**Hand-over after customer visit: stabilised camera mount for small drones**

The customer packs accessory kits for a large drone manufacturer and faces price talks with them every year. They need a two-axis motorised gimbal that hangs under a small drone and keeps an action camera level in roll and pitch. The drone holds the heading itself.

Volume is 15,000 a year. They will pay about €35 ex works and expect 3% off each year.

- Camera: 59 wide, 41 high, 21 mm deep, 88 g, no tripod thread. The 23 mm lens barrel sits 16 mm off the middle of the width. The barrel changes with new camera models.
- Drone mount: two M3 screws, 35 to 44 mm apart depending on the drone. They lie fore-and-aft on some drones and across on others.
- Room between the landing legs: 130 × 130 mm in plan, centred on the mount, and 130 mm down from the belly. The battery lead is not counted.
- Mass: 270 g at most without camera.
- Level horizon, within half a degree, at any drone bank up to 30°. The drone limits its own bank there.
- Pilot tilts the camera from 45° up to straight down with the drone level.
- Follows the drone at 200°/s.
- Propeller vibration must not show in the picture.
- Survives a 10 g landing with the camera in.
- Dry weather, -5 to 40 °C.
- Power: the drone's 12 V three-cell battery, through a two-pole RCY plug. Commands come on two ordinary servo leads.

Our works has presses, lasers, press brakes, lathes, machining centres, routers, welding and plastic moulding. We buy in castings, rubber, springs, gears, motors, circuit boards, printed parts and finishing.

## Design

**What the camera asks of the motors**

The camera weighs 0.86 N, and a 10 g landing makes that about 9 N. If it hangs at its centre of mass, the motors only hold what is left out of balance. The camera's holder, about 21 g, has its centre of mass less than 25 mm below the pitch axis: at most 0.021 × 9.81 × 0.025 = 0.005 N m. A camera strapped 3 mm off in roll adds 0.003 N m. So each axis needs less than 0.01 N m steadily.

Hobby servos would be cheap, but gear play comes straight through to a horizon that must stay within half a degree. I drive both joints directly with the same bought 2208 outrunner. It gives 0.026 N m continuously and 0.058 N m at peak. At 200°/s, or 33 rpm, a 128 rpm/V motor generates only 0.26 V, so 12 V is ample. A gyroscope and accelerometer under the camera close the loop, so no encoder is needed.

**One arm beside the camera**

A yoke round a centred camera would support both ends of the pitch axis. The pitch motor and its housing, about 60 g, would then hang 45 mm to one side: 0.026 N m, the whole continuous rating. A 60 g counterweight would bring the mass to about 300 g, over the limit.

So the camera stands on a one-sided shelf, its centre 25 mm beyond the roll axis, and balances the pitch motor itself. The strap can move about 2.5 mm outward in its slits for fine balance; inward, the sensor's pad is in its way. The price is that each motor's own bearings carry an overhung load. In the landing about 0.185 kg hangs on the roll motor, or 18 N, 43 mm ahead of the front bearing. With 15.7 mm between bearings, the front one sees 18 × (43 + 15.7) / 15.7, about 70 N. A 693 bearing takes about 180 N at rest.

**Motors sunk in cups**

A flat arm behind the roll motor would put its foot about 52 mm behind the centre, and the plate would have to follow it out. Instead each motor sits in an 18 mm long cup, and the arm is screwed to the open rim. This brings the foot to 32.5 mm, over the plate. The bell still stands 3 mm out of the arm's ring, so the next link turns clear. Both joints use the same cup.

**Room to bank and to look down**

The roll axis stands 46 mm from the carrier plate. At 30° of bank the camera then clears the carrier by about 2.5 mm, and it touches at about 33°. A post 5 mm shorter would fail.

The shelf's seat is 21 mm from the pitch axis, which puts the middle of a 41 mm camera within 0.5 mm of it. When the camera looks straight down, the sensor under the shelf faces the roll bar. Its connector reaches 30.7 mm from the axis and the bar is 33.5 mm away. The screw heads stand 0.6 mm proud of the bar, which leaves about 2 mm.

**Keeping propeller vibration out**

Soft pads under the camera would leave the sensor and both motors shaking. I isolate everything instead: a carrier plate hangs from a drone plate on four hollow silicone dampers on a 65 mm square. Silicone keeps its softness in frost.

The dampers hold the plates 15 mm apart, and the controller uses that gap. With its 3 mm spacers and the servo header it is 11.8 mm deep, which leaves 3.2 mm for the dampers to move. On the camera side of the carrier it would push the lowest point from 116 to about 128 mm, with almost nothing left of the 130.

With the dampers alone, a lost grip in flight would drop up to 0.33 kg on whoever is below. So a 1.5 mm nylon cord is looped through a hole in each plate and round their rims. Its 5 mm of slack is more than the dampers move, so it passes no vibration on. A weight of 3.2 N that falls 5 mm and is stopped in another 0.5 mm pulls with 2 × 3.2 × 5.5 / 0.5, about 70 N, shared by two strands of 300 N each. The drone plate has four such holes, so one always meets the carrier's when the plate is turned.

**Flat arms, because of the price**

At €35 with two motors and a controller inside, the frame can't be milled from solid. At 15,000 a year, blanking dies pay. The post, roll bar, pitch holder, shelf bracket and shelf are fine-blanked from 6061-T6, and the two plates are stamped. Only seats, joint ends, bores, screw holes and the strap's narrow slits are machined.

This asks for flat parts. The corner between roll bar and pitch holder could be one bent piece, but 4 mm sheet in T6 needs an inside radius of about 12 mm, so 16 mm outside. Only 13.5 mm lies between the bar's round head and the holder's outer face. So the parts butt together with two M2 screws, 17 mm apart, tapped into the edge. A 4 mm sheet leaves 1 mm of metal on each side of an M2 thread. The bracket has no edge threads and is 3 mm.

The cups are turned from bar. All aluminium is tumbled and anodised black.

**Loads in a hard landing**

- Shelf: 9 N acting 28 mm from the section through the slits, where 8 × 4 mm of metal is left, gives 12 MPa.
- Bracket: 9 N × 43 mm on 11 × 3 mm gives 23 MPa.
- Post: 18 N × 42.5 mm on 13 × 4 mm gives 22 MPa.
- Post screws: the same moment on a 1.8 mm lever pulls about 215 N in each. A class 4.8 M2 yields at about 700 N.
- Plates: about 85 MPa of bending in the drone plate's narrow strips beside the windows, and about 80 MPa in the carrier's rear bar. The alloy yields at about 270 MPa.
- Roll motor's shaft: 18 N × 43 mm on 3 mm diameter gives about 290 MPa, the highest stress in the path. Soft stainless steel yields at about 210 MPa, so the motor's order must call for a hardened or hard-drawn shaft. Whether the bought shaft stays straight is to be tested.

The 0.005 N m imbalance becomes 0.05 N m at 10 g, close to the motor's peak of 0.058 N m. The camera may swing in such a landing and must level itself again.

**Holding a camera without a thread**

A 20 mm hook-and-loop strap passes through the shelf and holds a ring round the lens barrel. The ring is routed from phenolic laminate. It needs no mould, so a new barrel costs only a new cutting path.

**Leads across two moving joints**

Neither joint makes a full turn, so free loops do and slip rings would only add cost. The motor leads leave through a notch in each cup. The sensor lead passes behind the closed end of the pitch cup, away from bracket and camera. Ties on the post, pitch holder and shelf hold the loops. A fourth, through the controller, takes the pull of the battery lead.

**Order of assembly**

Each motor goes into its cup, and the cup onto its arm. The post is screwed to the carrier from the controller's side while its screws are still in reach, because a motor plug later covers one of them. Then come the roll bar, the pitch drive, the shelf with its sensor, and the controller. The drone plate is screwed to the drone first, with the safety cord already through its hole, and the dampers are then buttoned into it. Last, the cord is led through the carrier's hole and knotted. For service the knot is undone and the dampers unbutton again.

**Check against the brief**

- Room: met in height. The lowest point is about 116 mm down at 30° of bank, of 130 mm, and nothing reaches more than about 62 mm from the centre, lengthwise or sideways. The dampers' sway of 2 to 3 mm brings that to about 65 mm, the whole limit, so the plan isn't shown to fit: the sway has to be worked out, and the dampers stiffened if it is too much.
- Mass: met, 239 g of 270 g.
- Bank of 30°: met, with about 2.5 mm of clearance. There are no stops, so the design relies on the drone's own limit.
- Tilt: met with the drone level, but with only 2° to spare past straight down. When the drone brakes nose-up, the camera can't stay pointed straight down.
- 200°/s: met by voltage and torque; the control loop is to be tested.
- Half-degree horizon and vibration: to be tested.
- 10 g landing: met for the frame and bearings; the motor shaft, the strap's hold on the camera and the dampers' grip in the plates are to be tested. If the dampers let go in flight, only the safety cord keeps up to 0.33 kg from falling on whoever is below. Before release, it must be shown to catch the gimbal with a camera in.
- Drone screws: met, 34.4 to 44.6 mm for the 35 to 44 mm asked. The plate's square of eyes lets it turn a quarter. The damper flanges stand 2 mm proud, so a flat belly needs 2 mm washers, which aren't in the model yet.
- Battery and servo leads: met, with a two-pole RCY plug for 3 A at a 1.6 A peak, and two three-pin servo ports.
- Dry weather, -5 to 40 °C: motors and board are open, which dry use allows; motor heating is to be tested.
- Price: not costed, neither the €35 nor the 3% off each year; both need quotes for the bought parts and our own piece costs before release. Blanked flat parts, one motor and one cup for both axes, and the strap serve it.

With the power off nothing holds the joints, and an unbalanced camera tips over. In roll it can knock against the carrier; whether that calls for a soft stop is still to be asked of the customer.

design.py (build123d, millimetres) builds the pieces and their assembly, and ends with product, the parts list, where each made piece names the folder of its shop programs. Its other words: bodies: what moves as one, the first standing still; joins: how the copies of a body hold; joints: a tree, each at 0 in the pose drawn; flexible: thin and springy; cables: drawn only; order: each copy with the way it comes from, and how far; show: about six seconds of the product at work; along: threaded on before the wire is fixed; in_place: wound, tied or threaded where it sits; yearly: how many are made in a year; spec: the ratings, loads, sizes and flows of such a product; drives: what moves each axis; tools: tool points with their payload. Part 1 of 2:

FILE: design.py
"""Two-axis brushless gimbal for an action camera, standing upside down on its dampers.

x runs along the roll axis to the rear, y along the pitch axis to the pitch motor.
"""
from itertools import accumulate
from math import atan2, cos, degrees, hypot, pi, radians, sin

from build123d import *


# Plates and dampers
DAMPER_PITCH = 65
PLATE_T = 2
EYE_D = 14.5
EYE_HOLE = 9
WAIST = 27.5  # from the middle to a hollow side
CARRIER_REAR = 35.5
WINDOW_L, WINDOW_W, WINDOW_Y = 53, 15.5, 12.75
DRONE_WINDOW_L = 51
MOUNT_SLOT_W, MOUNT_SLOT_FROM, MOUNT_SLOT_TO = 3.4, 15.5, 24  # one at each end of the rib, for M3 screws 35 to 44 apart
SEAT_L, SEAT_DEPTH = 30, 0.4  # the carrier's groove for the post's foot
DAMPER_H, DAMPER_BORE = 23, 6
FLANGE_T = 2
SHOULDER_D, SHOULDER_H = 13, 2.5
BELLY_D, BELLY_H = 17.5, 7
BELLY_ROOM = 12.5
DRONE_PLATE_Z = FLANGE_T
CARRIER_Z = DAMPER_H - FLANGE_T - PLATE_T
CARRIER_TOP = CARRIER_Z + PLATE_T
CORD_D, CORD_SLACK, KNOT_D = 1.5, 5, 4
CORD_X, CORD_Y, CORD_HOLE = 28.5, -20, 2.5  # the safety cord's hole in the carrier, clear of controller and damper

# Axes
AXIS_Z = 67
POST_X = 34.5  # rear face of the post
PITCH_X = -10
HOLDER_Y = 26.5  # outer face of the pitch holder
PITCH_POSE = 7
ROLL_RANGE, PITCH_RANGE = (-60, 80), (-40, 175)  # free travel
BANK_LIMIT = 30  # set in the drone when a full-size camera is carried

# Threads: diameter, pitch, clearance hole
M2, M2_PITCH, M2_CLEAR = 2, 0.4, 2.2
M3, M3_PITCH, M3_CLEAR = 3, 0.5, 3.2
BLIND_THREAD, BLIND_DRILL = 5, 6.5  # every blind M2 hole

# Frame
FRAME_T, BRACKET_T = 4, 3
EDGE = 0.3  # chamfer on machined edges
TUMBLED_EDGE = 0.2
BLEND_R, CORNER_R = 3.5, 1
NECK_W = 20
POST_FOOT, ARM_FOOT = 26, 24
FLARE_L, FOOT_L, SHORT_FOOT_L = 6, 6, 4.5
SLOT_W, SLOT_Y = 3.5, 4.25
SLOT_FROM, SLOT_END = 19.5, 5.5  # from the motor's axis, and from the foot
JOINT_PITCH = 17  # the two M2 screws of each butt joint
JOINT_LIP = 0.5
BAR_HEAD_D = 26
BAR_RECESS_D, BAR_RECESS = 17, FRAME_T - BRACKET_T
BAR_SLOT_FROM, BAR_SLOT_TO = 10.5, 19
BRACKET_HEAD_D, BRACKET_NECK, BRACKET_FLARE = 26, 18, 5
BRACKET_SLOT_FROM, BRACKET_SLOT_TO = 7.5, 19
SHELF_DROP = 21  # from the pitch axis to the camera's seat
SHELF_L, SHELF_W, SHELF_R = 66, 23, 3
SHELF_WINDOW_W, SHELF_WINDOW_FROM, SHELF_WINDOW_TO = 10, 6, 61
SLIT_W, SLIT_Y, SLIT_FROM, SLIT_TO = 2.5, 8.6, 12, 38
TIE_SLIT_FROM = 8  # one slit runs on for the sensor lead's tie

# Cup; heights count from the motor's seat toward the load
CUP_D, CUP_BORE, CUP_L, CUP_FLOOR = 36.5, 28.5, 18, 2
CUP_RIM = CUP_L - CUP_FLOOR
CUP_HOLE = 9
SEAT_STEP, SEAT_PLAY = 0.5, 0.1  # pilot for the motor's base; the post's foot has the same play
RIM_CIRCLE, RIM_TURN = 32.5, 60
NOTCH_W, NOTCH_H, NOTCH_Z, NOTCH_R = 12, 3.6, 2.8, 1.6  # the lead's window in the wall
NOTCH_LEVEL, NOTCH_FLOOR = 15.5, 12.5  # from the axis: the flat across the closed end, and the window's end
LEAD_TURN = 12  # the notch stands this far beside the arm
SINK_D, SINK_HEAD_D = 6.3, 5.5  # ISO 15065 countersink for an ISO 7046 M3 head

# Bought 2208 outrunner, 12 slots and 14 poles: M3 pairs at 16 and 19 in its base, M2 on 12 in its face
MOTOR_D, MOTOR_L = 27.5, 23
BASE_PAIRS = (19, 16)
BASE_T = 4.5
BASE_WINDOW_D, BASE_WINDOW_R = 5.5, 9.5
LEAD_SLOT_W, LEAD_SLOT_FROM = 4.6, 6.3
SLEEVE_H, SLEEVE_WALL, SLEEVE_FROM, SLEEVE_L = 2.5, 0.5, 11.5, 5.5
TUBE_D, TUBE_STEP_D, TUBE_BORE, TUBE_TOP = 10, 11.5, 7, 19.7
BEARING_BORE, BEARING_D, BEARING_W = 3, 8, 4  # 693ZZ
BEARING_INNER, BEARING_OUTER = 4.6, 4.8
BALL_CIRCLE, BALL_D, RACE_PLAY = 5.5, 1.6, 0.03
STATOR_D, STATOR_L, STATOR_Z, SLOTS = 22, 8, 8.5, 12
YOKE_D, TOOTH_W, SHOE_T, SHOE_GAP = 12.4, 1.7, 0.7, 1.4
COIL_OVERHANG, COIL_W = 2, (3.1, 5.1)  # width at the root and under the shoe
MAGNET_T = 1.4  # one ring magnetised with all 14 poles
FLUX_BORE, FLUX_Z, FLUX_TOP = 25.5, 5, 19
CAP_SPIGOT, CAP_ROOM, CAP_CEILING, CAP_RIM = 2.5, 23.5, 20, 19.8
CAP_FACE_D, BOSS_D, BOSS_H = 21, 8, 3
SPOKES, SPOKE_W, HUB_R, VENT_R = 6, 4.5, 8.5, 1.3
FACE_CIRCLE = 12
PILOT_PLAY = 0.05
SHAFT_D, SHAFT_END = 3, -2
WASHER_D, WASHER_T = 4.5, 0.3
CLIP_GROOVE, CLIP_D, CLIP_T, GROOVE_W = 2.3, 6, 0.6, 0.65  # DIN 6799

# Lens ring and strap
RING_T, RING_HOLE = 2, 24  # round a 23 mm lens barrel
RING_W, RING_BODY, RING_TAB_W, RING_L, RING_R = 30, 28, 26, 38, 1.5
RING_SLOT_L, RING_SLOT_W, RING_SLOT_Y = 22.5, 2.5, 15
STRAP_W, STRAP_T, STRAP_X = 20, 1, 25.5
WELD_DOTS, WELD_PITCH, WELD_D = 7, 2.5, 1.3
CAMERA_H, LENS_OFFSET, CAMERA_KG = 41, 16, 0.088  # a 59 x 41 x 21 action camera, its lens toward the bracket

# Boards, headers and plugs
BOARD_W, BOARD_T, BOARD_R, BOARD_PITCH = 52, 1.2, 3, 45
SPACER_D, SPACER_L = 6, 3
BOARD_Z = CARRIER_Z - SPACER_L
PIN_PITCH, PIN_W, PIN_OUT, PIN_BACK, PIN_TAIL, PIN_HOLE = 2.54, 0.64, 6, 1.5, 2.6, 1
PLUG_L, PLUG_PRESS = 14, 0.03
MOTOR_HEADERS = ((21, -3), (21, 10))  # roll, pitch
RECEIVER_HEADER = (-8, -24)
SOCKET_W, SOCKET_L, SOCKET_H, SOCKET_PITCH = 9, 6, 3.7, 1.5  # JST ZH, four poles
SENSOR_PLUG_W, SENSOR_PLUG_L, SENSOR_PLUG_H, SENSOR_PLUG_OUT = 7.5, 5.5, 2.4, 1.5
BOARD_SOCKET = (-23, -1)  # its mouth
POWER_X, POWER_PAD_Y, POWER_PAD_PITCH, POWER_TIE_Y = -7.5, 15, 3, 22
TIE_SLOT_L, TIE_SLOT_W = 4, 2
SENSOR_L, SENSOR_W, SENSOR_T, SENSOR_R = 19, 18, 1, 1
SENSOR_X, SENSOR_Y, SENSOR_SOCKET_Y = 6, 0.5, -1.5
PAD_L, PAD_T = 15, 1
BATTERY_PLUG = (15, 6.5, 4)  # JST RCY
TIE_W, TIE_T, TIE_HEAD = 2.5, 1, (3.6, 4.7, 4.5)
POST_TIE_ROOM, POST_TIE_Z = (7, 12), 30
ARM_TIE_ROOM, ARM_TIE_X = (4.8, 8), 26
SHELF_TIE_X = 10.5
WIRE_D, POWER_WIRE_D, TWISTED_D = 1.1, 1.6, 2.7

POST_L = AXIS_Z - CARRIER_TOP + SEAT_DEPTH
ROLL_SEAT_X = POST_X + CUP_RIM
BAR_X = ROLL_SEAT_X - MOTOR_L - FRAME_T  # front face of the roll bar
HOLDER_L = BAR_X - PITCH_X
PITCH_SEAT_Y = HOLDER_Y + CUP_RIM
BAR_JOINT = HOLDER_Y - FRAME_T / 2
SHELF_JOINT = SHELF_DROP + FRAME_T / 2
JOINT_Y = (-JOINT_PITCH / 2, JOINT_PITCH / 2)
ON_FLOOR = (Align.CENTER, Align.CENTER, Align.MIN)


def polar(radius, angle):
    return radius * cos(radians(angle)), radius * sin(radians(angle))


def square_corners(side):
    return [(x * side / 2, y * side / 2) for x, y in ((-1, -1), (1, -1), (1, 1), (-1, 1))]


RIM_HOLES = [polar(RIM_CIRCLE / 2, RIM_TURN + 120 * k) for k in range(3)]
FACE_HOLES = [polar(FACE_CIRCLE / 2, 120 * k) for k in range(3)]
BASE_HOLES = [polar(BASE_PAIRS[k % 2] / 2, 45 + 90 * k) for k in range(4)]
POST_HOLES = [(POST_X - FRAME_T / 2, y) for y in JOINT_Y]
BOARD_HOLES = square_corners(BOARD_PITCH)
EYES = square_corners(DAMPER_PITCH)
CORD_HOLES = [(CORD_X, CORD_Y), (-CORD_Y, CORD_X), (-CORD_X, -CORD_Y), (CORD_Y, -CORD_X)]  # in the drone plate: one meets the carrier's at every quarter turn
MOUNT_SLOTS = [(-MOUNT_SLOT_TO, -MOUNT_SLOT_FROM), (MOUNT_SLOT_FROM, MOUNT_SLOT_TO)]
SLITS = [(TIE_SLIT_FROM, -SLIT_Y), (SLIT_FROM, SLIT_Y)]
POWER_PADS = [(POWER_X + side * POWER_PAD_PITCH / 2, POWER_PAD_Y) for side in (-1, 1)]  # minus, plus
TIE_SLOTS = [(POWER_X + side * (POWER_WIRE_D + TIE_SLOT_W / 2), POWER_TIE_Y) for side in (-1, 1)]


def break_edges(part, size=TUMBLED_EDGE):
    """Breaks the outlines of a plate's two faces."""
    faces = part.faces().filter_by(Plane.XY).sort_by(Axis.Z)
    return chamfer(faces[0].outer_wire().edges() + faces[-1].outer_wire().edges(), size)


def revolved(*corners):
    """A body of revolution about z, from (radius, height) corners."""
    with BuildPart() as body:
        with BuildSketch(Plane.XZ):
            Polygon(*corners, align=None)
        revolve(axis=Axis.Z)
    return body.part


def sleeve(bore, outside, length):
    with BuildPart() as body:
        with BuildSketch():
            Circle(outside / 2)
            Circle(bore / 2, mode=Mode.SUBTRACT)
        extrude(amount=length)
    return body.part


def blind_hole():
    """An M2 thread with its drilled run-out, sunk toward -z."""
    core = (M2 - M2_PITCH) / 2
    return revolved((0, 0), (0, -BLIND_DRILL - 0.6 * core), (core, -BLIND_DRILL), (core, -BLIND_THREAD), (M2 / 2, -BLIND_THREAD), (M2 / 2, 0))


# Damped base

def plate_sketch(window_l, straight_rear):
    """Four eyes joined by hollow sides, and two long windows."""
    half, eye = DAMPER_PITCH / 2, EYE_D / 2
    side_r = (half**2 + (half - WAIST) ** 2 - eye**2) / (2 * (eye + half - WAIST))
    lean = degrees(atan2(WAIST + side_r - half, half))
    touch = Vector(half, half) + Vector(polar(eye, lean - 90))
    back, tip = Vector(touch.Y, touch.X), Vector(half, half) + Vector(polar(eye, 45))
    with BuildSketch() as plate:
        with BuildLine():
            for turn in range(0, 360, 90):
                ThreePointArc([p.rotate(Axis.Z, turn) for p in (Vector(touch.X, -touch.Y), Vector(WAIST, 0), touch)])
                ThreePointArc([p.rotate(Axis.Z, turn) for p in (touch, tip, back)])
        make_face()
        if straight_rear:
            with Locations((CARRIER_REAR, 0)):
                Rectangle(CARRIER_REAR - WAIST + 1, DAMPER_PITCH, align=(Align.MAX, Align.CENTER))
            fillet([v for v in plate.vertices() if abs(v.X - CARRIER_REAR) < 0.01], BLEND_R)
        with Locations(EYES):
            Circle(EYE_HOLE / 2, mode=Mode.SUBTRACT)
        with Locations((0, -WINDOW_Y), (0, WINDOW_Y)):
            SlotOverall(window_l, WINDOW_W, mode=Mode.SUBTRACT)
    return plate.sketch


def drone_sketch():
    """Its eyes lie on a square, so it is buttoned in with the rib along or across the drone."""
    with BuildSketch() as plate:
        add(plate_sketch(DRONE_WINDOW_L, straight_rear=False))
        with Locations([((start + end) / 2, 0) for start, end in MOUNT_SLOTS]):
            SlotOverall(MOUNT_SLOT_TO - MOUNT_SLOT_FROM, MOUNT_SLOT_W, mode=Mode.SUBTRACT)
        with Locations(CORD_HOLES):
            Circle(CORD_HOLE / 2, mode=Mode.SUBTRACT)
    return plate.sketch


def make_drone_plate():
    with BuildPart() as plate:
        extrude(drone_sketch(), amount=PLATE_T)
    return plate.part


def carrier_sketch():
    with BuildSketch() as plate:
        add(plate_sketch(WINDOW_L, straight_rear=True))
        with Locations((CORD_X, CORD_Y)):
            Circle(CORD_HOLE / 2, mode=Mode.SUBTRACT)
    return plate.sketch


def seat_sketch():
    with BuildSketch() as seat:
        with Locations((POST_X - FRAME_T / 2, 0)):
            SlotOverall(SEAT_L, FRAME_T + SEAT_PLAY, rotation=90)
    return seat.sketch


def make_carrier_plate():
    with BuildPart() as plate:
        extrude(carrier_sketch(), amount=PLATE_T)
        with BuildSketch(Plane.XY.offset(PLATE_T)):
            add(seat_sketch())
        extrude(amount=-SEAT_DEPTH, mode=Mode.SUBTRACT)
        with Locations(BOARD_HOLES):
            Hole(M3 / 2)
        with Locations(POST_HOLES):
            Hole(M2_CLEAR / 2)
    return plate.part


def make_damper():
    """A hollow rubber ball with a groove for a plate at each end; its middle is z = 0."""
    top, neck, belly = DAMPER_H / 2, DAMPER_H / 2 - FLANGE_T - PLATE_T, BELLY_H / 2
    with BuildPart() as ball:
        with BuildSketch(Plane.XZ) as section:
            Polygon((BELLY_D / 2, 0), (BELLY_D / 2, belly), (SHOULDER_D / 2 + 1, belly + 0.3), (SHOULDER_D / 2, neck - SHOULDER_H + 1), (SHOULDER_D / 2, neck),
                    (EYE_HOLE / 2, neck), (EYE_HOLE / 2, top - FLANGE_T), (EYE_D / 2, top - FLANGE_T), (EYE_D / 2, top), (DAMPER_BORE / 2, top),
                    (DAMPER_BORE / 2, neck - 1.5), (BELLY_ROOM / 2, belly - 1.5), (BELLY_ROOM / 2, 0), align=None)
            fillet([v for v in section.vertices() if (v.X, v.Y) in ((BELLY_D / 2, belly), (EYE_D / 2, top))], 0.6)
            mirror(about=Plane.XZ)
        revolve(axis=Axis.Z)
    return ball.part


def make_safety_cord():
    """A slack loop through both plates' cord holes and round their rims, drawn flat: its y is the gimbal's z."""
    inner, high = CORD_X + CORD_D / 2, CARRIER_TOP + CORD_SLACK
    with BuildSketch() as room:
        Polygon((inner, DRONE_PLATE_Z), (CARRIER_REAR, DRONE_PLATE_Z), (CARRIER_REAR, high), (inner, high), align=None)
    with BuildPart() as cord:
        with BuildSketch():
            offset(room.sketch, CORD_D)
            add(room.sketch, mode=Mode.SUBTRACT)
        extrude(amount=CORD_D / 2, both=True)
        break_edges(cord, 0.4)
        with Locations((CARRIER_REAR + CORD_D / 2, DAMPER_H / 2)):
            Sphere(KNOT_D / 2)
    return cord.part


# Frame: each arm has its motor's axis at the origin and its foot toward +x

def arm_sketch(head_d, neck_w, foot_w, length, foot_l, flare_l, slot_from, slot_to, foot_r=CORNER_R):
    """A round head, a neck with two slots, and a flared foot."""
    with BuildSketch() as arm:
        side = [(0, neck_w / 2), (length - foot_l - flare_l, neck_w / 2), (length - foot_l, foot_w / 2), (length, foot_w / 2)]
        Polygon(*[(x, -y) for x, y in side], *side[::-1], align=None)
        Circle(head_d / 2)
        fillet([v for v in arm.vertices() if 1 < v.X < length - 1], BLEND_R)
        if foot_r:
            fillet([v for v in arm.vertices() if v.X > length - 0.01], foot_r)
        with Locations([((slot_from + slot_to) / 2, y) for y in (-SLOT_Y, SLOT_Y)]):
            SlotOverall(slot_to - slot_from, SLOT_W, mode=Mode.SUBTRACT)
    return arm.sketch


def joint_holes(x, inward):
    """The two tapped holes in the end of a plate."""
    return [Plane((x, y, FRAME_T / 2), z_dir=(-inward, 0, 0)) * blind_hole() for y in JOINT_Y]


def holder_sketch(length, foot_w, stock=0):
    """stock: the blank's round-cornered end, which is milled off to leave a square butt."""
    return arm_sketch(CUP_D, NECK_W, foot_w, length + stock, FOOT_L + stock, FLARE_L, SLOT_FROM, length - SLOT_END, foot_r=stock)


def cup_holder(length, foot_w):
    with BuildPart() as holder:
        extrude(holder_sketch(length, foot_w), amount=FRAME_T)
        break_edges(holder)
        Hole(CUP_BORE / 2)
        with Locations(RIM_HOLES):
            Hole(M2_CLEAR / 2)
        add(joint_holes(length, -1), mode=Mode.SUBTRACT)
    return holder.part


def make_post():
    return cup_holder(POST_L, POST_FOOT)


def make_pitch_holder():
    return cup_holder(HOLDER_L, ARM_FOOT)


def rotor_arm(sketch, thickness, joint_x):
    """An arm that sits on a motor's face, centred by its boss."""
    with BuildPart() as arm:
        extrude(sketch, amount=thickness)
        break_edges(arm)
        Hole(BOSS_D / 2)
        with Locations(FACE_HOLES + [(joint_x, y) for y in JOINT_Y]):
            Hole(M2_CLEAR / 2)
    return arm.part


def bar_sketch():
    return arm_sketch(BAR_HEAD_D, NECK_W, ARM_FOOT, HOLDER_Y + JOINT_LIP, SHORT_FOOT_L, FLARE_L, BAR_SLOT_FROM, BAR_SLOT_TO)


def make_roll_bar():
    with BuildPart() as bar:
        add(rotor_arm(bar_sketch(), FRAME_T, BAR_JOINT))
        with Locations((0, 0, FRAME_T)):
            Hole(BAR_RECESS_D / 2, BAR_RECESS)
    return bar.part


def bracket_sketch():
    return arm_sketch(BRACKET_HEAD_D, BRACKET_NECK, SHELF_W, SHELF_DROP + FRAME_T + JOINT_LIP, SHORT_FOOT_L, BRACKET_FLARE, BRACKET_SLOT_FROM, BRACKET_SLOT_TO)


def make_shelf_bracket():
    return rotor_arm(bracket_sketch(), BRACKET_T, SHELF_JOINT)


def shelf_sketch(stock=0):
    """stock: as on the holders."""
    with BuildSketch() as outline:
        with Locations((SHELF_L, 0)):
            Rectangle(SHELF_L + stock, SHELF_W, align=(Align.MAX, Align.CENTER))
        fillet(outline.vertices().group_by(Axis.X)[-1], SHELF_R)
        if stock:
            fillet(outline.vertices().group_by(Axis.X)[0], stock)
        with Locations(((SHELF_WINDOW_FROM + SHELF_WINDOW_TO) / 2, 0)):
            SlotOverall(SHELF_WINDOW_TO - SHELF_WINDOW_FROM, SHELF_WINDOW_W, mode=Mode.SUBTRACT)
    return outline.sketch


def make_shelf():
    """Its bracket end is x = 0, the camera's seat z = 0."""
    with BuildPart() as shelf:
        extrude(shelf_sketch(), amount=FRAME_T)
        break_edges(shelf)
        with BuildSketch():
            for start, y in SLITS:
                with Locations(((start + SLIT_TO) / 2, y)):
                    SlotOverall(SLIT_TO - start, SLIT_W)
        extrude(amount=FRAME_T, mode=Mode.SUBTRACT)
        add(joint_holes(0, 1), mode=Mode.SUBTRACT)
    return shelf.part


def make_motor_cup():
    """The lead's notch looks toward +x."""
    out, bore, seat = CUP_D / 2, CUP_BORE / 2, (MOTOR_D + SEAT_PLAY) / 2
    with BuildPart() as cup:
        add(revolved((CUP_HOLE / 2, -CUP_FLOOR), (out - EDGE, -CUP_FLOOR), (out, EDGE - CUP_FLOOR), (out, CUP_RIM - EDGE), (out - EDGE, CUP_RIM), (bore + EDGE, CUP_RIM),
                     (bore, CUP_RIM - EDGE), (bore, SEAT_STEP + bore - seat), (seat, SEAT_STEP), (seat, 0), (CUP_HOLE / 2, 0)))
        with Locations(Plane.XY.offset(-CUP_FLOOR).rotated((180, 0, 0))):
            with Locations([(x, -y) for x, y in BASE_HOLES]):
                CounterSinkHole(M3_CLEAR / 2, SINK_D / 2, 2 * CUP_FLOOR, 90)
        with Locations([Rot(0, 0, -LEAD_TURN) * Pos(x, y, CUP_RIM) for x, y in RIM_HOLES]):
            add(blind_hole(), mode=Mode.SUBTRACT)
        with BuildSketch(Plane.YZ.offset(NOTCH_FLOOR)):
            with Locations((0, NOTCH_Z)):
                RectangleRounded(NOTCH_W, NOTCH_H, NOTCH_R)
        extrude(amount=out, mode=Mode.SUBTRACT)
        with Locations((NOTCH_LEVEL, 0, NOTCH_Z)):
            Box(out, NOTCH_W, CUP_L, align=(Align.MIN, Align.CENTER, Align.MAX), mode=Mode.SUBTRACT)
    return cup.part


# Motor: one bought unit

def make_motor_base():
    """Flange and bearing tube; the lead leaves toward +x."""
    out, tube, seat, bore = MOTOR_D / 2, TUBE_D / 2, BEARING_D / 2, TUBE_BORE / 2
    with BuildPart() as base:
        add(revolved((seat + EDGE, 0), (out - EDGE, 0), (out, EDGE), (out, BASE_T), (TUBE_STEP_D / 2, BASE_T), (TUBE_STEP_D / 2, STATOR_Z), (tube, STATOR_Z),
                     (tube, TUBE_TOP - EDGE), (tube - EDGE, TUBE_TOP), (seat + EDGE, TUBE_TOP), (seat, TUBE_TOP - EDGE), (seat, TUBE_TOP - BEARING_W),
                     (bore, TUBE_TOP - BEARING_W), (bore, BEARING_W), (seat, BEARING_W), (seat, EDGE)))
        with BuildSketch():
            with Locations(BASE_HOLES):
                Circle(M3 / 2)
            with PolarLocations(BASE_WINDOW_R, 3, 90, 270):
                Circle(BASE_WINDOW_D / 2)
            with Locations((LEAD_SLOT_FROM, 0)):
                SlotOverall(out, LEAD_SLOT_W, align=(Align.MIN, Align.CENTER))
        extrude(amount=BASE_T, mode=Mode.SUBTRACT)
    return base.part


def make_stator_core():
    with BuildPart() as core:
        with BuildSketch():
            Circle(STATOR_D / 2)
            Circle(STATOR_D / 2 - SHOE_T, mode=Mode.SUBTRACT)
            with PolarLocations(STATOR_D / 2, SLOTS, 180 / SLOTS):
                Rectangle(4 * SHOE_T, SHOE_GAP, mode=Mode.SUBTRACT)
            with PolarLocations(0, SLOTS):
                Rectangle((STATOR_D - SHOE_T) / 2, TOOTH_W, align=(Align.MIN, Align.CENTER))
            Circle(YOKE_D / 2)
            Circle(TUBE_D / 2, mode=Mode.SUBTRACT)
        extrude(amount=STATOR_L)
    return core.part


def make_stator_winding():
    """A coil on each tooth."""
    with BuildPart() as coil:
        for x, width in zip((YOKE_D / 2, STATOR_D / 2 - SHOE_T - 0.4), COIL_W):
            with BuildSketch(Plane((x, 0, STATOR_L / 2), x_dir=(0, 1, 0), z_dir=(1, 0, 0))):
                RectangleRounded(width, STATOR_L + 2 * COIL_OVERHANG, 0.4 * width)
        loft()
        Box(STATOR_D, TOOTH_W, STATOR_L, align=ON_FLOOR, mode=Mode.SUBTRACT)
    with BuildPart() as winding:
        with PolarLocations(0, SLOTS):
            add(coil.part)
    return winding.part


def make_lead_sleeve():
    """Shrunk on the flat lead and glued in the base's slot: it takes a pull off the coils, and keeps the wires off the notch's edges."""
    with BuildPart() as tube:
        with BuildSketch(Plane.YZ):
            RectangleRounded(LEAD_SLOT_W, SLEEVE_H, 1.5 * SLEEVE_WALL)
            RectangleRounded(LEAD_SLOT_W - 2 * SLEEVE_WALL, SLEEVE_H - 2 * SLEEVE_WALL, SLEEVE_WALL, mode=Mode.SUBTRACT)
        extrude(amount=SLEEVE_L)
    return tube.part


def make_flux_ring():
    out, bore, length = MOTOR_D / 2, FLUX_BORE / 2, FLUX_TOP - FLUX_Z
    return revolved((bore, 0), (out - EDGE, 0), (out, EDGE), (out, length), (bore + EDGE, length), (bore, length - EDGE))


def make_magnet():
    return sleeve(FLUX_BORE - 2 * MAGNET_T, FLUX_BORE, STATOR_L)


def vent_sketch():
    """The gap between two spokes of the bell, about +x."""
    half = 180 / SPOKES
    root = SPOKE_W / 2 / sin(radians(half))
    with BuildSketch() as vent:
        Polygon((root, 0), Vector(root, 0) + Vector(polar(MOTOR_D / 2, -half)), Vector(root, 0) + Vector(polar(MOTOR_D / 2, half)), align=None)
        Circle(HUB_R, mode=Mode.SUBTRACT)
        fillet([v for v in vent.vertices() if hypot(v.X, v.Y) < HUB_R + 0.01], VENT_R)
    return vent.sketch


def make_bell_cap():
    out, spigot, boss, top, foot = MOTOR_D / 2, FLUX_BORE / 2, (BOSS_D - PILOT_PLAY) / 2, MOTOR_L + BOSS_H, FLUX_TOP - CAP_SPIGOT
    bore = SHAFT_D / 2
    with BuildPart() as cap:
        add(revolved((bore, top), (bore, CAP_CEILING + EDGE), (bore + EDGE, CAP_CEILING), (CAP_ROOM / 2, CAP_CEILING), (CAP_ROOM / 2, foot), (spigot - EDGE, foot), (spigot, foot + EDGE),
                     (spigot, FLUX_TOP), (out, FLUX_TOP), (out, CAP_CEILING), (CAP_FACE_D / 2, MOTOR_L), (boss, MOTOR_L), (boss, top - EDGE), (boss - EDGE, top)))
        with BuildSketch(Plane.XY.offset(CAP_RIM)):
            with PolarLocations(0, SPOKES, 180 / SPOKES):
                add(vent_sketch())
        extrude(amount=MOTOR_L, mode=Mode.SUBTRACT)
        with Locations(FACE_HOLES):
            Hole(M2 / 2, 2 * top)
    return cap.part


def make_motor_shaft():
    out, groove, top = SHAFT_D / 2, CLIP_GROOVE / 2, MOTOR_L + BOSS_H
    high = -WASHER_T - CLIP_T + GROOVE_W
    low = high - GROOVE_W
    return revolved((0, SHAFT_END), (out - EDGE, SHAFT_END), (out, SHAFT_END + EDGE), (out, low), (groove, low), (groove, high), (out, high), (out, top - EDGE), (out - EDGE, top), (0, top))


def make_bearing_outer():
    out, lip, inner, sunk = BEARING_D / 2, TUBE_BORE / 2 - 0.1, BEARING_OUTER / 2, 0.3
    with BuildPart() as ring:
        add(revolved((lip, 0), (out, 0), (out, BEARING_W), (lip, BEARING_W), (lip, BEARING_W - sunk), (inner, BEARING_W - sunk), (inner, sunk), (lip, sunk)))
        with Locations((0, 0, BEARING_W / 2)):
            Torus(BALL_CIRCLE / 2, BALL_D / 2)
    return ring.part


def make_bearing_inner():
    with BuildPart() as ring:
        add(sleeve(BEARING_BORE, BEARING_INNER, BEARING_W))
        with Locations((0, 0, BEARING_W / 2)):
            Torus(BALL_CIRCLE / 2, BALL_D / 2 + RACE_PLAY, mode=Mode.SUBTRACT)
    return ring.part


def make_thrust_washer():
    return sleeve(SHAFT_D + 0.1, WASHER_D, WASHER_T)


def make_e_clip():
    with BuildPart() as clip:
        with BuildSketch():
            Circle(CLIP_D / 2)
            Circle(CLIP_GROOVE / 2, mode=Mode.SUBTRACT)
            Polygon((0, 0.7), (0, -0.7), (CLIP_D / 2, -1.4), (CLIP_D / 2, 1.4), align=None, mode=Mode.SUBTRACT)
        extrude(amount=CLIP_T)
    return clip.part


# Screws

def cross_recess(width, depth):
    with BuildPart() as recess:
        Cone(0.1 * width, width / 2, depth, align=(Align.CENTER, Align.CENTER, Align.MAX))
        with BuildSketch():
            Rectangle(width, width / 4.5)
            Rectangle(width / 4.5, width)
        extrude(amount=-depth, mode=Mode.INTERSECT)
    return recess.part


def pan_screw(d, length):
    """ISO 7045."""
    head_d, head_h = {M2: (4, 1.6), M3: (5.6, 2.4)}[d]
    with BuildPart() as screw:
        Cylinder(head_d / 2, head_h, align=ON_FLOOR)
        fillet(screw.edges().sort_by(Axis.Z)[-1], 0.55 * head_h)
        Cylinder(d / 2, length, align=(Align.CENTER, Align.CENTER, Align.MAX))
        chamfer(screw.edges().sort_by(Axis.Z)[0], 0.12 * d)
        with Locations((0, 0, head_h)):
            add(cross_recess(0.55 * head_d, 0.7 * head_h), mode=Mode.SUBTRACT)
    return screw.part


def make_motor_screw():
    """ISO 7046 M3 x 6."""
    sink, head = (SINK_D - M3) / 2, SINK_HEAD_D / 2
    with BuildPart() as screw:
        add(revolved((0, 0), (0, -6), (M3 / 2 - 0.3, -6), (M3 / 2, -5.7), (M3 / 2, -sink), (head, head - SINK_D / 2), (head, 0)))
        add(cross_recess(3.2, 1.8), mode=Mode.SUBTRACT)
    return screw.part


# Boards and connectors; a board's parts stand on its +z side

def header_holes(columns, row=0):
    """One row of pins of an angled header that points to +x."""
    return [(-row * PIN_PITCH, (column - (columns - 1) / 2) * PIN_PITCH) for column in range(columns)]


def header_pin(row, width=PIN_W):
    """An angled pin whose tail stands at the origin."""
    rise = (row + 0.5) * PIN_PITCH
    with BuildPart() as pin:
        with Locations((0, 0, -PIN_TAIL)):
            Box(width, width, PIN_TAIL + rise + width / 2, align=ON_FLOOR)
        with Locations((0, 0, rise)):
            Box(PIN_BACK + (row + 1) * PIN_PITCH + PIN_OUT, width, width, align=(Align.MIN, Align.CENTER, Align.CENTER))
        chamfer(pin.faces().sort_by(Axis.X)[-1].edges(), 0.15)
    return pin.part


def header_bar(columns, rows):
    with BuildPart() as bar:
        with Locations((PIN_BACK, 0)):
            Box(PIN_PITCH, columns * PIN_PITCH, rows * PIN_PITCH, align=(Align.MIN, Align.CENTER, Align.MIN))
        chamfer(bar.edges().filter_by(Axis.X), 0.3)
        for row in range(rows):
            with Locations(header_holes(columns, row)):
                add(header_pin(row, PIN_W - PLUG_PRESS), mode=Mode.SUBTRACT)
    return bar.part


def make_motor_plug():
    with BuildPart() as plug:
        with Locations((PIN_BACK + PIN_PITCH, 0)):
            Box(PLUG_L, 3 * PIN_PITCH, PIN_PITCH, align=(Align.MIN, Align.CENTER, Align.MIN))
        with Locations([(PIN_BACK + PIN_PITCH, y, PIN_PITCH / 2) for _, y in header_holes(3)]):
            Box(PIN_OUT + 0.5, PIN_W - PLUG_PRESS, PIN_W, align=(Align.MIN, Align.CENTER, Align.CENTER), mode=Mode.SUBTRACT)  # the contacts pinch the pins
            with Locations((PLUG_L, 0)):
                Box(8, 1.8, 1.8, mode=Mode.SUBTRACT)  # the crimps' chambers
    return plug.part


def make_sensor_plug(width=SENSOR_PLUG_W):
    """It points to -x, into a socket whose mouth is x = 0."""
    with BuildPart() as plug:
        with Locations((SENSOR_PLUG_OUT, 0, SOCKET_H / 2)):
            Box(SENSOR_PLUG_L, width, SENSOR_PLUG_H, align=(Align.MAX, Align.CENTER, Align.CENTER))
            with Locations((0, 0, SENSOR_PLUG_H / 2)):
                Box(SENSOR_PLUG_L, 1.5, 0.6, align=(Align.MAX, Align.CENTER, Align.CENTER))  # key
    return plug.part


def make_sensor_socket():
    with BuildPart() as socket:
        Box(SOCKET_L, SOCKET_W, SOCKET_H, align=(Align.MAX, Align.CENTER, Align.MIN))
        add(make_sensor_plug(SENSOR_PLUG_W - PLUG_PRESS), mode=Mode.SUBTRACT)
    return socket.part


def make_battery_plug():
    """The wires enter at x = 0."""
    length, width, height = BATTERY_PLUG
    with BuildPart() as plug:
        Box(length, width, height, align=(Align.MIN, Align.CENTER, Align.MIN))
        chamfer(plug.edges().filter_by(Axis.X).group_by(Axis.Z)[-1], 0.5)
        with Locations((length, 0, height / 2)):
            Box(length, width - 1.3, height - 1.3, mode=Mode.SUBTRACT)
            with Locations((-2, -1.25), (-2, 1.25)):
                Box(length / 2 - 2, PIN_W, PIN_W, align=(Align.MAX, Align.CENTER, Align.CENTER))
    return plug.part


# Places on the controller, whose parts look down at the drone plate
ON_BOARD = Plane((0, 0, BOARD_Z), x_dir=(1, 0, 0), z_dir=(0, 0, -1)).location
MOTOR_HEADER_PLACES = [Pos(x, -y, BOARD_T) for x, y in MOTOR_HEADERS]
RECEIVER_PLACE = Pos(RECEIVER_HEADER[0], -RECEIVER_HEADER[1], BOARD_T) * Rot(0, 0, 90)
BOARD_SOCKET_PLACE = Pos(BOARD_SOCKET[0], -BOARD_SOCKET[1], BOARD_T) * Rot(0, 0, 180)
SENSOR_SOCKET_PLACE = Pos(SENSOR_L / 2 - 0.5, SENSOR_SOCKET_Y, SENSOR_T)
MOTOR_PINS = [place * Pos(x, y) for place in MOTOR_HEADER_PLACES for x, y in header_holes(3)]
RECEIVER_PINS = [[RECEIVER_PLACE * Pos(x, y) for x, y in header_holes(2, row)] for row in range(3)]


def make_controller():
    with BuildPart() as board:
        with BuildSketch():
            RectangleRounded(BOARD_W, BOARD_W, BOARD_R)
            with Locations(BOARD_HOLES):
                Circle(M3_CLEAR / 2, mode=Mode.SUBTRACT)
            with Locations([(pin.position.X, pin.position.Y) for pin in sum(RECEIVER_PINS, MOTOR_PINS)] + [(x, -y) for x, y in POWER_PADS]):
                Circle(PIN_HOLE / 2, mode=Mode.SUBTRACT)
            with Locations([(x, -y) for x, y in TIE_SLOTS]):
                SlotOverall(TIE_SLOT_L, TIE_SLOT_W, rotation=90, mode=Mode.SUBTRACT)
        extrude(amount=BOARD_T)
    return board.part


def make_sensor_board():
    with BuildPart() as board:
        with BuildSketch():
            RectangleRounded(SENSOR_L, SENSOR_W, SENSOR_R)
        extrude(amount=SENSOR_T)
    return board.part


def make_sensor_pad():
    with BuildPart() as pad:
        Box(PAD_L, SENSOR_W, PAD_T, align=ON_FLOOR)
    return pad.part


def drawn_tie(side, corner_r, head):
    """A cable tie round a room with that side and its mirror image: the frame lies at x < 0, the wires at x > 0."""
    with BuildSketch() as room:
        Polygon(*[(x, -y) for x, y in side], *side[::-1], align=None)
        fillet([v for v in room.vertices() if v.X > 1], corner_r)
    with BuildPart() as tie:
        with BuildSketch():
            offset(room.sketch, TIE_T)
            add(room.sketch, mode=Mode.SUBTRACT)
        extrude(amount=TIE_W / 2, both=True)
        with Locations(head):
            Box(*TIE_HEAD, align=(Align.MIN, Align.CENTER, Align.CENTER))
            with Locations((TIE_HEAD[0], 0)):
                Box(2, TIE_T, TIE_W)  # the stub of the tail
    return tie.part


def cable_tie(depth, width):
    """Drawn through an arm's two slots, round the rib between them and a bundle."""
    rib = SLOT_Y - SLOT_W / 2
    side = [(-FRAME_T, rib), (0.8, rib), (0.8 + (width / 2 - rib) / 3, width / 2), (depth, width / 2)]
    return drawn_tie(side, 1, Pos(depth - TIE_HEAD[1] / 2, -width / 2) * Rot(0, 0, -90))


def lead_tie(web_t, web_w, lead_d):
    """Drawn round a narrow web and one lead, so that a pull ends here and not at the lead's joints."""
    return drawn_tie([(-web_t, web_w / 2), (lead_d, web_w / 2)], lead_d / 2, Pos(lead_d, 0))


# Frames of the joints: z along the axis toward the load
ROLL = Plane((ROLL_SEAT_X, 0, AXIS_Z), x_dir=(0, 0, -1), z_dir=(-1, 0, 0)).location
PITCH = Plane((PITCH_X, PITCH_SEAT_Y, AXIS_Z), x_dir=(1, 0, 0), z_dir=(0, -1, 0)).location
HOLDERS = [joint * Pos(0, 0, CUP_RIM) for joint in (ROLL, PITCH)]
STATORS = [joint * Rot(0, 0, LEAD_TURN) for joint in (ROLL, PITCH)]
ROTORS = [ROLL * Rot(0, 0, -90), PITCH * Rot(0, 0, 180 - PITCH_POSE)]
BAR, BRACKET = [rotor * Pos(0, 0, MOTOR_L) for rotor in ROTORS]
SHELF = BRACKET * Plane((SHELF_DROP, 0, BRACKET_T), x_dir=(0, 0, 1), z_dir=(1, 0, 0)).location
SENSOR = SHELF * Pos(SENSOR_X, SENSOR_Y, FRAME_T + PAD_T)
SENSOR_PAD = SENSOR * Pos((SENSOR_L - PAD_L) / 2, 0, -PAD_T)
SHELF_TIE = SHELF * Plane((SHELF_TIE_X, -SHELF_W / 2, FRAME_T / 2), x_dir=(0, -1, 0), z_dir=(1, 0, 0)).location
POWER_TIE = Plane((POWER_X, POWER_TIE_Y, BOARD_Z - BOARD_T), x_dir=(0, 0, -1), z_dir=(0, 1, 0)).location
FLIP = Rot(180, 0, 0)


BRACKET_HEAD = (BRACKET * Pos(0, 0, BRACKET_T)).position  # on the pitch axis
RING = Pos(BRACKET_HEAD + (4.5, -18.5, -15)) * Rot(0, -14, 0) * Rot(31, 0, 0) * Plane.YZ.location * Pos(0, 0, -RING_T / 2)


def make_lens_ring():
    with BuildPart() as ring:
        with BuildSketch() as outline:
            side = [(RING_TAB_W / 2, -RING_L / 2), (RING_TAB_W / 2, -RING_BODY / 2 - 1.5), (RING_W / 2, -RING_BODY / 2 + 0.5)]
            side += [(x, -y) for x, y in side[::-1]]
            Polygon(*side, *[(-x, y) for x, y in side[::-1]], align=None)
            fillet(outline.vertices(), RING_R)
            Circle(RING_HOLE / 2, mode=Mode.SUBTRACT)
            with Locations((0, -RING_SLOT_Y), (0, RING_SLOT_Y)):
                SlotOverall(RING_SLOT_L, RING_SLOT_W, mode=Mode.SUBTRACT)
        extrude(amount=RING_T / 2, both=True)
    return ring.part


def at(frame, x, y, z):
    return (frame * Pos(x, y, z)).position


def toward(frame, x, y, z):
    return at(frame, x, y, z) - frame.position


def tape(rows, tip=()):
    """A band through rows of (middle, direction of its width); tip: the widths that round off its end."""
    points = [point for point, _ in rows]
    run = [0, *accumulate((b - a).length for a, b in zip(points, points[1:]))]
    middle = Edge.make_spline(points, parameters=run)
    sections = []
    for (point, across), width in zip(rows, [STRAP_W] * (len(rows) - len(tip)) + list(tip)):
        thick = middle.tangent_at(point).cross(across).normalized()
        sections.append([point + across * (u * width) + thick * (v * STRAP_T) for u, v in square_corners(1)])
    hems = [Edge.make_spline(list(corners), parameters=run) for corners in zip(*sections)]
    faces = [Face.make_surface_from_curves(a, b) for a, b in zip(hems, hems[1:] + hems[:1])]
    with BuildPart() as band:
        add(Solid(Shell(faces + [Face(Wire.make_polygon(sections[k])) for k in (0, -1)])).fix())
    return band.part


def on_ring(*spots):
    return [(at(RING, 0, y, z), toward(RING, 1, 0, 0)) for y, z in spots]


def on_shelf(*spots):
    return [(at(SHELF, STRAP_X, y, z), toward(SHELF, -1, 0, 0)) for y, z in spots]


def hanging(*spots):
    """Rows in the free air, counted from the bracket's head; the fourth number is how far the band has twisted from the shelf's way to the ring's."""
    return [(BRACKET_HEAD + (x, y, z), (Vector(0, 1 - twist, 0) + toward(RING, twist, 0, 0)).normalized()) for x, y, z, twist in spots]


def make_strap():
    """Loop tape: welded round one bar of the ring, through both slits of the shelf, and back to the ring's other slot."""
    eye = on_ring((17, -6.5), (16.6, -4.5), (15.6, -2.3), (15.2, 0), (15.9, 1.7), (17.6, 2.3), (19.2, 1.6), (19.8, 0), (19.5, -2.3), (18.7, -4.5), (18.1, -6.5))
    back = [(8.8, -2.5), (8.6, 0), (8.4, 2.2), (8.1, 3.9), (6.8, 4.6), (4.8, 4.55), (2, 4.5)]
    behind = on_shelf(*[(-y, z) for y, z in back], *back[::-1])
    bow = hanging((-12.5, -25.5, 12.3, 0.25), (-7, -25.2, 13, 0.55), (-1, -24.5, 11.8, 0.8), (4.7, -23, 8, 0.95), (8.7, -20.7, 1.5, 1), (12, -17.5, -7, 1), (13, -14.5, -15.5, 1))
    weld = hanging((-9, -27.3, -2.9, 0.87), (-11, -26.8, -3.8, 0.68), (-13, -26.3, -4.6, 0.48))
    upward = (weld[0][0] - weld[-1][0]).cross(weld[1][1]).normalized()
    with BuildPart() as strap:
        add(tape(eye + weld + hanging((-15.7, -25.8, -5.6, 0.2)) + behind + bow + on_ring((-10.5, 6), (-13.8, 3.8), (-15, 1.8), (-15.2, 0))))
        with Locations([middle + across * (k - WELD_DOTS // 2) * WELD_PITCH + upward * 0.6 * STRAP_T for middle, across in weld for k in range(WELD_DOTS)]):
            Sphere(WELD_D / 2, mode=Mode.SUBTRACT)
    return strap.part


def make_hook_tail():
    """Hook tape: round the ring's bar, and back onto the loop tape."""
    turn = on_ring((-15.2, 0), (-15.9, -1.7), (-17.6, -2.3), (-19.3, -1.7), (-19.9, 0), (-19.3, 2.2), (-16.5, 4.6), (-11, 7.1))
    return tape(turn + hanging((14.1, -14.5, -15.5, 1), (13.1, -17.5, -6.8, 1), (11.6, -19.4, -2, 1), (10.6, -20.4, 0.3, 1), (10.1, -20.8, 1.3, 1)), tip=(18, 13))


BATTERY = Pos(5, 96, 0) * Rot(0, 0, 135)


def harness(runs, start, end, places, finishes, d=WIRE_D, lay=0):
    """One cable for each wire of a flat lead, or of a twisted one with that length of lay.

    runs: (body, points) for each stretch that is held; the lead hangs free between two runs.
    start, end: (heading, direction across the wires); places: each wire's place across, at the two ends.
    """
    points = [Vector(p) for _, run in runs for p in run]
    line = Edge.make_spline(points, tangents=[Vector(start[0]), Vector(end[0])], scale=False)
    count = round(line.length)
    spots, headings = line.positions([k / count for k in range(count + 1)]), [line.tangent_at(k / count) for k in range(count + 1)]
    sides = [Vector(start[1])]
    for heading in headings[1:]:
        sides.append((sides[-1] - heading * sides[-1].dot(heading)).normalized())
    stations, held, last = [], set(), -1
    for body, run in runs:
        first, last = [min(range(last + 1, count + 1), key=lambda k: (spots[k] - Vector(p)).length) for p in (run[0], run[-1])]
        steps = max(round((last - first) / 2.5), 1)
        stations += [(body, first + round((last - first) * k / steps)) for k in range(steps + 1)]
        held.update(range(first + 1, last + 1))
    wound = list(accumulate(k in held and 6 < k <= count - 6 for k in range(count + 1)))
    twist = atan2(headings[-1].cross(sides[-1]).dot(Vector(end[1])), sides[-1].dot(Vector(end[1]))) + (2 * pi * round(wound[-1] / lay) if lay else 0)
    cables = []
    for n, (place, finish) in enumerate(zip(places, finishes)):
        wire = []
        for k, (spot, heading, side) in enumerate(zip(spots, headings, sides)):
            laid = (1 - cos(pi * min(k, count - k, 12) / 12)) / 2 if lay else 0
            turn = twist * wound[k] / wound[-1]
            flat = place[0] + (place[1] - place[0]) * k / count
            u, v = polar((TWISTED_D - d) / 2 * laid, (180, 90, 270, 0)[n])
            u += flat * (1 - laid)
            wire.append(spot + side * (u * cos(turn) - v * sin(turn)) + heading.cross(side) * (u * sin(turn) + v * cos(turn)))
        through = [[body, list(wire[k]), list((wire[min(k + 1, count)] - wire[max(k - 1, 0)]).normalized())] for body, k in stations]
        cables.append({"d": d, "finish": finish, "through": through})
    return cables


def motor_lead(stator, runs, header):
    """From the coils, out through the base and the cup's notch, to the plug on the controller."""
    x, y = header[0] + PIN_BACK + PIN_PITCH + PLUG_L, header[1]
    z = BOARD_Z - BOARD_T - PIN_PITCH / 2
    inside = [at(stator, r, 0, h) for r, h in ((7.7, STATOR_Z - COIL_OVERHANG), (8.8, 3.9), (SLEEVE_FROM, NOTCH_Z), (14.5, NOTCH_Z), (17.5, NOTCH_Z))]
    runs = [(body, inside * (n == 0) + run + [(x + 0.5, y, z), (x - 3, y, z)] * (n == len(runs) - 1)) for n, (body, run) in enumerate(runs)]
    cables = harness(runs, (toward(stator, 0, 0, -1), toward(stator, 0, 1, 0)), ((-1, 0, 0), (0, 1, 0)), [(k * WIRE_D, k * WIRE_D) for k in (-1, 0, 1)], MOTOR_COLOURS)
    for k, cable in zip((-1, 0, 1), cables):
        for point, spread in zip(cable["through"][::-1], (1, 1, 0.6, 0.2)):  # the wires fan out to the plug's pitch
            point[1][1] += k * spread * (PIN_PITCH - WIRE_D)
    return cables


def power_lead(runs):
    """Its tinned ends are bent into two holes of the controller; it lies on the board, side by side under the tie, and runs on to the battery plug."""
    half = POWER_WIRE_D / 2
    cables = harness(runs, ((0, 1, 0), (1, 0, 0)), (toward(BATTERY, 1, 0, 0), toward(BATTERY, 0, -1, 0)), [(half, half), (-half, -half)], SENSOR_COLOURS[:2], POWER_WIRE_D)
    for side, cable in zip((1, -1), cables):
        for point, spread in zip(cable["through"], (1, 0.5)):  # the wires fan out to the holes' pitch
            point[1][0] += side * spread * (POWER_PAD_PITCH / 2 - half)
    return cables

MOTOR_COLOURS = ("#f2a11c plastic", "#d8321f plastic", "#6b2a22 plastic")
SENSOR_COLOURS = ("#d8262a plastic", "black plastic", "#f0d020 plastic", "white plastic")
BOARD_PLUG_END, SENSOR_PLUG_END = [place * Pos(SENSOR_PLUG_OUT, 0, SOCKET_H / 2) for place in (ON_BOARD * BOARD_SOCKET_PLACE, SENSOR * SENSOR_SOCKET_PLACE)]
POWER_END = Vector(POWER_X, POWER_PAD_Y, BOARD_Z - BOARD_T - POWER_WIRE_D / 2)
GAP_Z = BOARD_Z + SPACER_L / 2
TIED_Y = -(SHELF_W + TWISTED_D) / 2

# The spare length of both motor leads is folded into a hank under the tie on the post.
# The sensor lead crosses the pitch axis behind the cup's closed end, where neither bracket nor camera comes, and goes round the cup to its tie on the shelf
# A lead is held only at its ends and under the ties; the other points say how its loose loops lie
ROLL_LEAD = [("base", [(46, -2.5, 46), (40, 2, 44), (35.5, 2.5, 36), (37, 2, 30.5), (37.5, 4.5, 22.5), (39, -0.5, 17.5), (37.5, -6.5, 22.5), (37.5, -4.5, 30.5),
                       (36.5, -9.5, 39.5), (39.5, -4.5, 44.5), (39.5, 1, 39), (40, -1.5, 33.5), (39, -2.5, 26.5), (41.5, -6, 22), (43, -5.5, 18)])]
PITCH_LEAD = [("roll link", [(10.5, 35.5, 70.5), (12, 30.5, 66.5), (16.5, 29.5, 64.5), (22, 29, 64.5), (27, 32, 63)]),
              ("base", [(43.5, 45, 49), (43, 43, 42), (43, 35.5, 38), (41.5, 27, 34.5), (41.5, 18, 35), (40.5, 10.5, 38), (39.5, 5, 39), (37.5, -0.5, 29.5), (41, 3, 22),
                        (46, -2.5, 19.5), (43, -7, 22.5), (39.5, -4, 30), (41.5, -5, 37.5), (43, -1.5, 40), (42, 3.5, 37.5), (40, 3, 29.5), (45.5, 7.5, 21), (43.5, 10, 16.5)])]
SENSOR_LEAD = [("base", [BOARD_PLUG_END.position, (-28.5, -3, 14), (-29.5, -7.5, 16.5), (-27, -10, GAP_Z), (-20, -9.5, GAP_Z), (-10, -7, GAP_Z), (3, -5, GAP_Z),
                         (13, -0.5, GAP_Z), (22, 3.3, GAP_Z), (31, 3.3, GAP_Z), (36.5, 5.5, 18), (39.5, 6.5, 22.5), (39.5, 5.5, 26), (37.5, 4.5, 30.5),
                         (40, 5.5, 36), (43, 7.5, 37.5), (44.5, 13, 40), (36.5, 29.5, 38), (35.5, 37, 39.5), (37, 41.5, 46)]),
               ("roll link", [(27.5, 28.5, 67.5), (22, 28.5, 68.5), (16, 28.5, 69), (11, 30, 72.5), (8.5, 35, 76), (8.5, 41, 75.5), (7, 45.8, 73.5), (2, 47, 71)]),
               ("pitch link", [at(SHELF, x, y, z) for x, y, z in ((-30.5, -12, -4), (-27, -14.5, 0.5), (-19, -15.5, 2.5), (-8, -15.5, 2.5), (2, -14, 2))] +
                [at(SHELF, SHELF_TIE_X + x, TIED_Y, FRAME_T / 2) for x in (-2, 2)] +
                [at(SHELF, 19, -13.5, 4.5), at(SHELF, 24, -9, 7), at(SENSOR_PLUG_END, 6, -1.8, 0), SENSOR_PLUG_END.position])]
POWER_LEAD = [("base", [POWER_END, *[at(POWER_TIE, POWER_WIRE_D / 2, 0, z) for z in (-TIE_W, TIE_W)], (-7, 32, 13), (-2, 44, 9), (11, 58, 3), (14, 71, 2), (11, 84, 2),
                        at(BATTERY, 0, 0, BATTERY_PLUG[2] / 2)])]

# Rails: 12 V from the drone's 3S battery by the RCY plug, the power lead and a 2 A fuse, 1.6 A at peak torque; 5 V from the controller's 78M05, 60 mA;
# 3.3 V from the sensor board's own regulator, 5 mA. Roll motor: three half-bridges of the controller, roll lead, 0.78 A at peak. Pitch motor: the other three, pitch lead, the same.
# Both return through a shunt; above a mean of 0.4 A (4.5 W) for 5 s the processor parks the bridges, as their pull-downs do in reset and after the watchdog, and no current flows.
# Gyroscope and accelerometer: I2C at 5 V in the twisted lead, shifted to 3.3 V on the sensor board.
# Receiver: the drone's own leads go on two JR servo ports, pitch and roll; their middle pins get 5 V through a diode, 50 mA for a receiver with no supply of its own.
# There is no brake, encoder, fan or stop button: pulling the battery plug stops the drives.
CABLES = [
    *motor_lead(STATORS[0], ROLL_LEAD, MOTOR_HEADERS[0]),
    *motor_lead(STATORS[1], PITCH_LEAD, MOTOR_HEADERS[1]),
    *harness(SENSOR_LEAD, (toward(BOARD_PLUG_END, 1, 0, 0), toward(BOARD_PLUG_END, 0, 1, 0)), (toward(SENSOR_PLUG_END, -1, 0, 0), toward(SENSOR_PLUG_END, 0, 1, 0)),
             [((k - 1.5) * SOCKET_PITCH,) * 2 for k in range(4)], SENSOR_COLOURS, lay=20),
    *power_lead(POWER_LEAD),
]

if __name__ == "__main__":
    damper, cup, base, core, winding = make_damper(), make_motor_cup(), make_motor_base(), make_stator_core(), make_stator_winding()
    cap, flux_ring, magnet, shaft, washer, clip = make_bell_cap(), make_flux_ring(), make_magnet(), make_motor_shaft(), make_thrust_washer(), make_e_clip()
    outer, inner, spacer = make_bearing_outer(), make_bearing_inner(), sleeve(M3_CLEAR, SPACER_D, SPACER_L)
    motor_screw, long_screw, short_screw, board_screw, lead_sleeve = make_motor_screw(), pan_screw(M2, 8), pan_screw(M2, 6), pan_screw(M3, 6), make_lead_sleeve()
    motor_bar, motor_pin, motor_plug, socket, plug = header_bar(3, 1), header_pin(0), make_motor_plug(), make_sensor_socket(), make_sensor_plug()
    low_pin, middle_pin, high_pin = [header_pin(row) for row in range(3)]
    sockets = [ON_BOARD * BOARD_SOCKET_PLACE, SENSOR * SENSOR_SOCKET_PLACE]
    bearing_heights = (0, TUBE_TOP - BEARING_W)
    assembly = Compound(children=[
        Pos(0, 0, DRONE_PLATE_Z) * make_drone_plate(),  # Drone plate-1
        *[Pos(x, y, DAMPER_H / 2) * damper for x, y in EYES],  # Damper
        Pos(0, 0, CARRIER_Z) * make_carrier_plate(),  # Carrier plate-1
        HOLDERS[0] * make_post(),  # Post-1
        BAR * make_roll_bar(),  # Roll bar-1
        HOLDERS[1] * make_pitch_holder(),  # Pitch holder-1
        BRACKET * make_shelf_bracket(),  # Shelf bracket-1
        SHELF * make_shelf(),  # Shelf-1
        *[stator * cup for stator in STATORS],  # Motor cup
        *[stator * base for stator in STATORS],  # Motor base
        *[stator * Pos(0, 0, STATOR_Z) * core for stator in STATORS],  # Stator core
        *[stator * Pos(0, 0, STATOR_Z) * winding for stator in STATORS],  # Stator winding
        *[stator * Pos(SLEEVE_FROM, 0, NOTCH_Z) * lead_sleeve for stator in STATORS],  # Lead sleeve
        *[stator * Pos(0, 0, z) * outer for stator in STATORS for z in bearing_heights],  # Bearing outer ring
        *[rotor * Pos(0, 0, z) * inner for rotor in ROTORS for z in bearing_heights],  # Bearing inner ring
        *[rotor * cap for rotor in ROTORS],  # Bell cap
        *[rotor * Pos(0, 0, FLUX_Z) * flux_ring for rotor in ROTORS],  # Flux ring
        *[rotor * Pos(0, 0, STATOR_Z) * magnet for rotor in ROTORS],  # Magnet
        *[rotor * shaft for rotor in ROTORS],  # Motor shaft
        *[rotor * Pos(0, 0, z) * washer for rotor in ROTORS for z in (-WASHER_T, TUBE_TOP)],  # Thrust washer
        *[rotor * Pos(0, 0, -WASHER_T - CLIP_T) * clip for rotor in ROTORS],  # E-clip
        *[stator * Pos(x, y, -CUP_FLOOR) * FLIP * motor_screw for stator in STATORS for x, y in BASE_HOLES],  # Motor screw
        *[holder * Pos(x, y, FRAME_T) * long_screw for holder in HOLDERS for x, y in RIM_HOLES],  # Cup screw
        *[arm * Pos(x, y, BRACKET_T) * short_screw for arm in (BAR, BRACKET) for x, y in FACE_HOLES],  # Rotor screw
        *[Pos(x, y, CARRIER_Z) * FLIP * short_screw for x, y in POST_HOLES],  # Post screw
        *[BAR * Pos(BAR_JOINT, y) * FLIP * long_screw for y in JOINT_Y],  # Corner screw
        *[BRACKET * Pos(SHELF_JOINT, y) * FLIP * short_screw for y in JOINT_Y],  # Shelf screw
        ON_BOARD * make_controller(),  # Controller-1
        *[Pos(x, y, BOARD_Z) * spacer for x, y in BOARD_HOLES],  # Board spacer
        *[Pos(x, y, BOARD_Z - BOARD_T) * FLIP * board_screw for x, y in BOARD_HOLES],  # Board screw
        *[ON_BOARD * place * motor_bar for place in MOTOR_HEADER_PLACES],  # Motor header
        *[ON_BOARD * place * motor_pin for place in MOTOR_PINS],  # Motor header pin
        *[ON_BOARD * place * motor_plug for place in MOTOR_HEADER_PLACES],  # Motor plug
        ON_BOARD * RECEIVER_PLACE * header_bar(2, 3),  # Receiver header-1
        *[ON_BOARD * place * low_pin for place in RECEIVER_PINS[0]],  # Receiver low pin
        *[ON_BOARD * place * middle_pin for place in RECEIVER_PINS[1]],  # Receiver middle pin
        *[ON_BOARD * place * high_pin for place in RECEIVER_PINS[2]],  # Receiver high pin
        SENSOR_PAD * make_sensor_pad(),  # Sensor pad-1
        SENSOR * make_sensor_board(),  # Sensor board-1
        *[place * socket for place in sockets],  # Sensor socket
        *[place * plug for place in sockets],  # Sensor plug
        BATTERY * make_battery_plug(),  # Battery plug-1
        POWER_TIE * lead_tie(BOARD_T, 2 * POWER_WIRE_D, POWER_WIRE_D),  # Power tie-1
        SHELF_TIE * lead_tie((SHELF_W - SLIT_W) / 2 - SLIT_Y, FRAME_T, TWISTED_D),  # Shelf tie-1
        Pos(POST_X, 0, POST_TIE_Z) * cable_tie(*POST_TIE_ROOM),  # Post tie-1
        Pos(PITCH_X + ARM_TIE_X, HOLDER_Y, AXIS_Z) * Rot(0, 0, 90) * Rot(90, 0, 0) * cable_tie(*ARM_TIE_ROOM),  # Arm tie-1
        RING * make_lens_ring(),  # Lens ring-1
        make_strap(),  # Strap-1
        make_hook_tail(),  # Hook tail-1
        Pos(0, CORD_Y, 0) * Rot(90, 0, 0) * make_safety_cord(),  # Safety cord-1
    ])


def copies(name, *numbers):
    return [f"{name}-{n}" for n in numbers]


def tapped(d, pitch, start, end):
    return {"male": False, "d": d, "pitch": pitch, "from": list(start), "to": list(end)}


def joint_threads(x, inward):
    return [tapped(M2, M2_PITCH, (x, y, FRAME_T / 2), (x + inward * BLIND_THREAD, y, FRAME_T / 2)) for y in JOINT_Y]


def anodised(folder, material="aluminium 6061-T6"):
    return {"folder": folder, "material": material, "finish": "black anodised"}


def motor_part(material, finish, grams, **more):
    return {"bought": MOTOR, "material": material, "finish": finish, "grams": grams, **more}


def stator_of(n):
    return [f"{name}-{n}" for name in ("Motor base", "Stator core", "Stator winding")] + copies("Bearing outer ring", 2 * n - 1, 2 * n)


def bell_of(n):
    return [f"{name}-{n}" for name in ("Bell cap", "Flux ring", "Magnet", "Motor shaft", "E-clip")] + \
        copies("Bearing inner ring", 2 * n - 1, 2 * n) + copies("Thrust washer", 2 * n - 1, 2 * n)
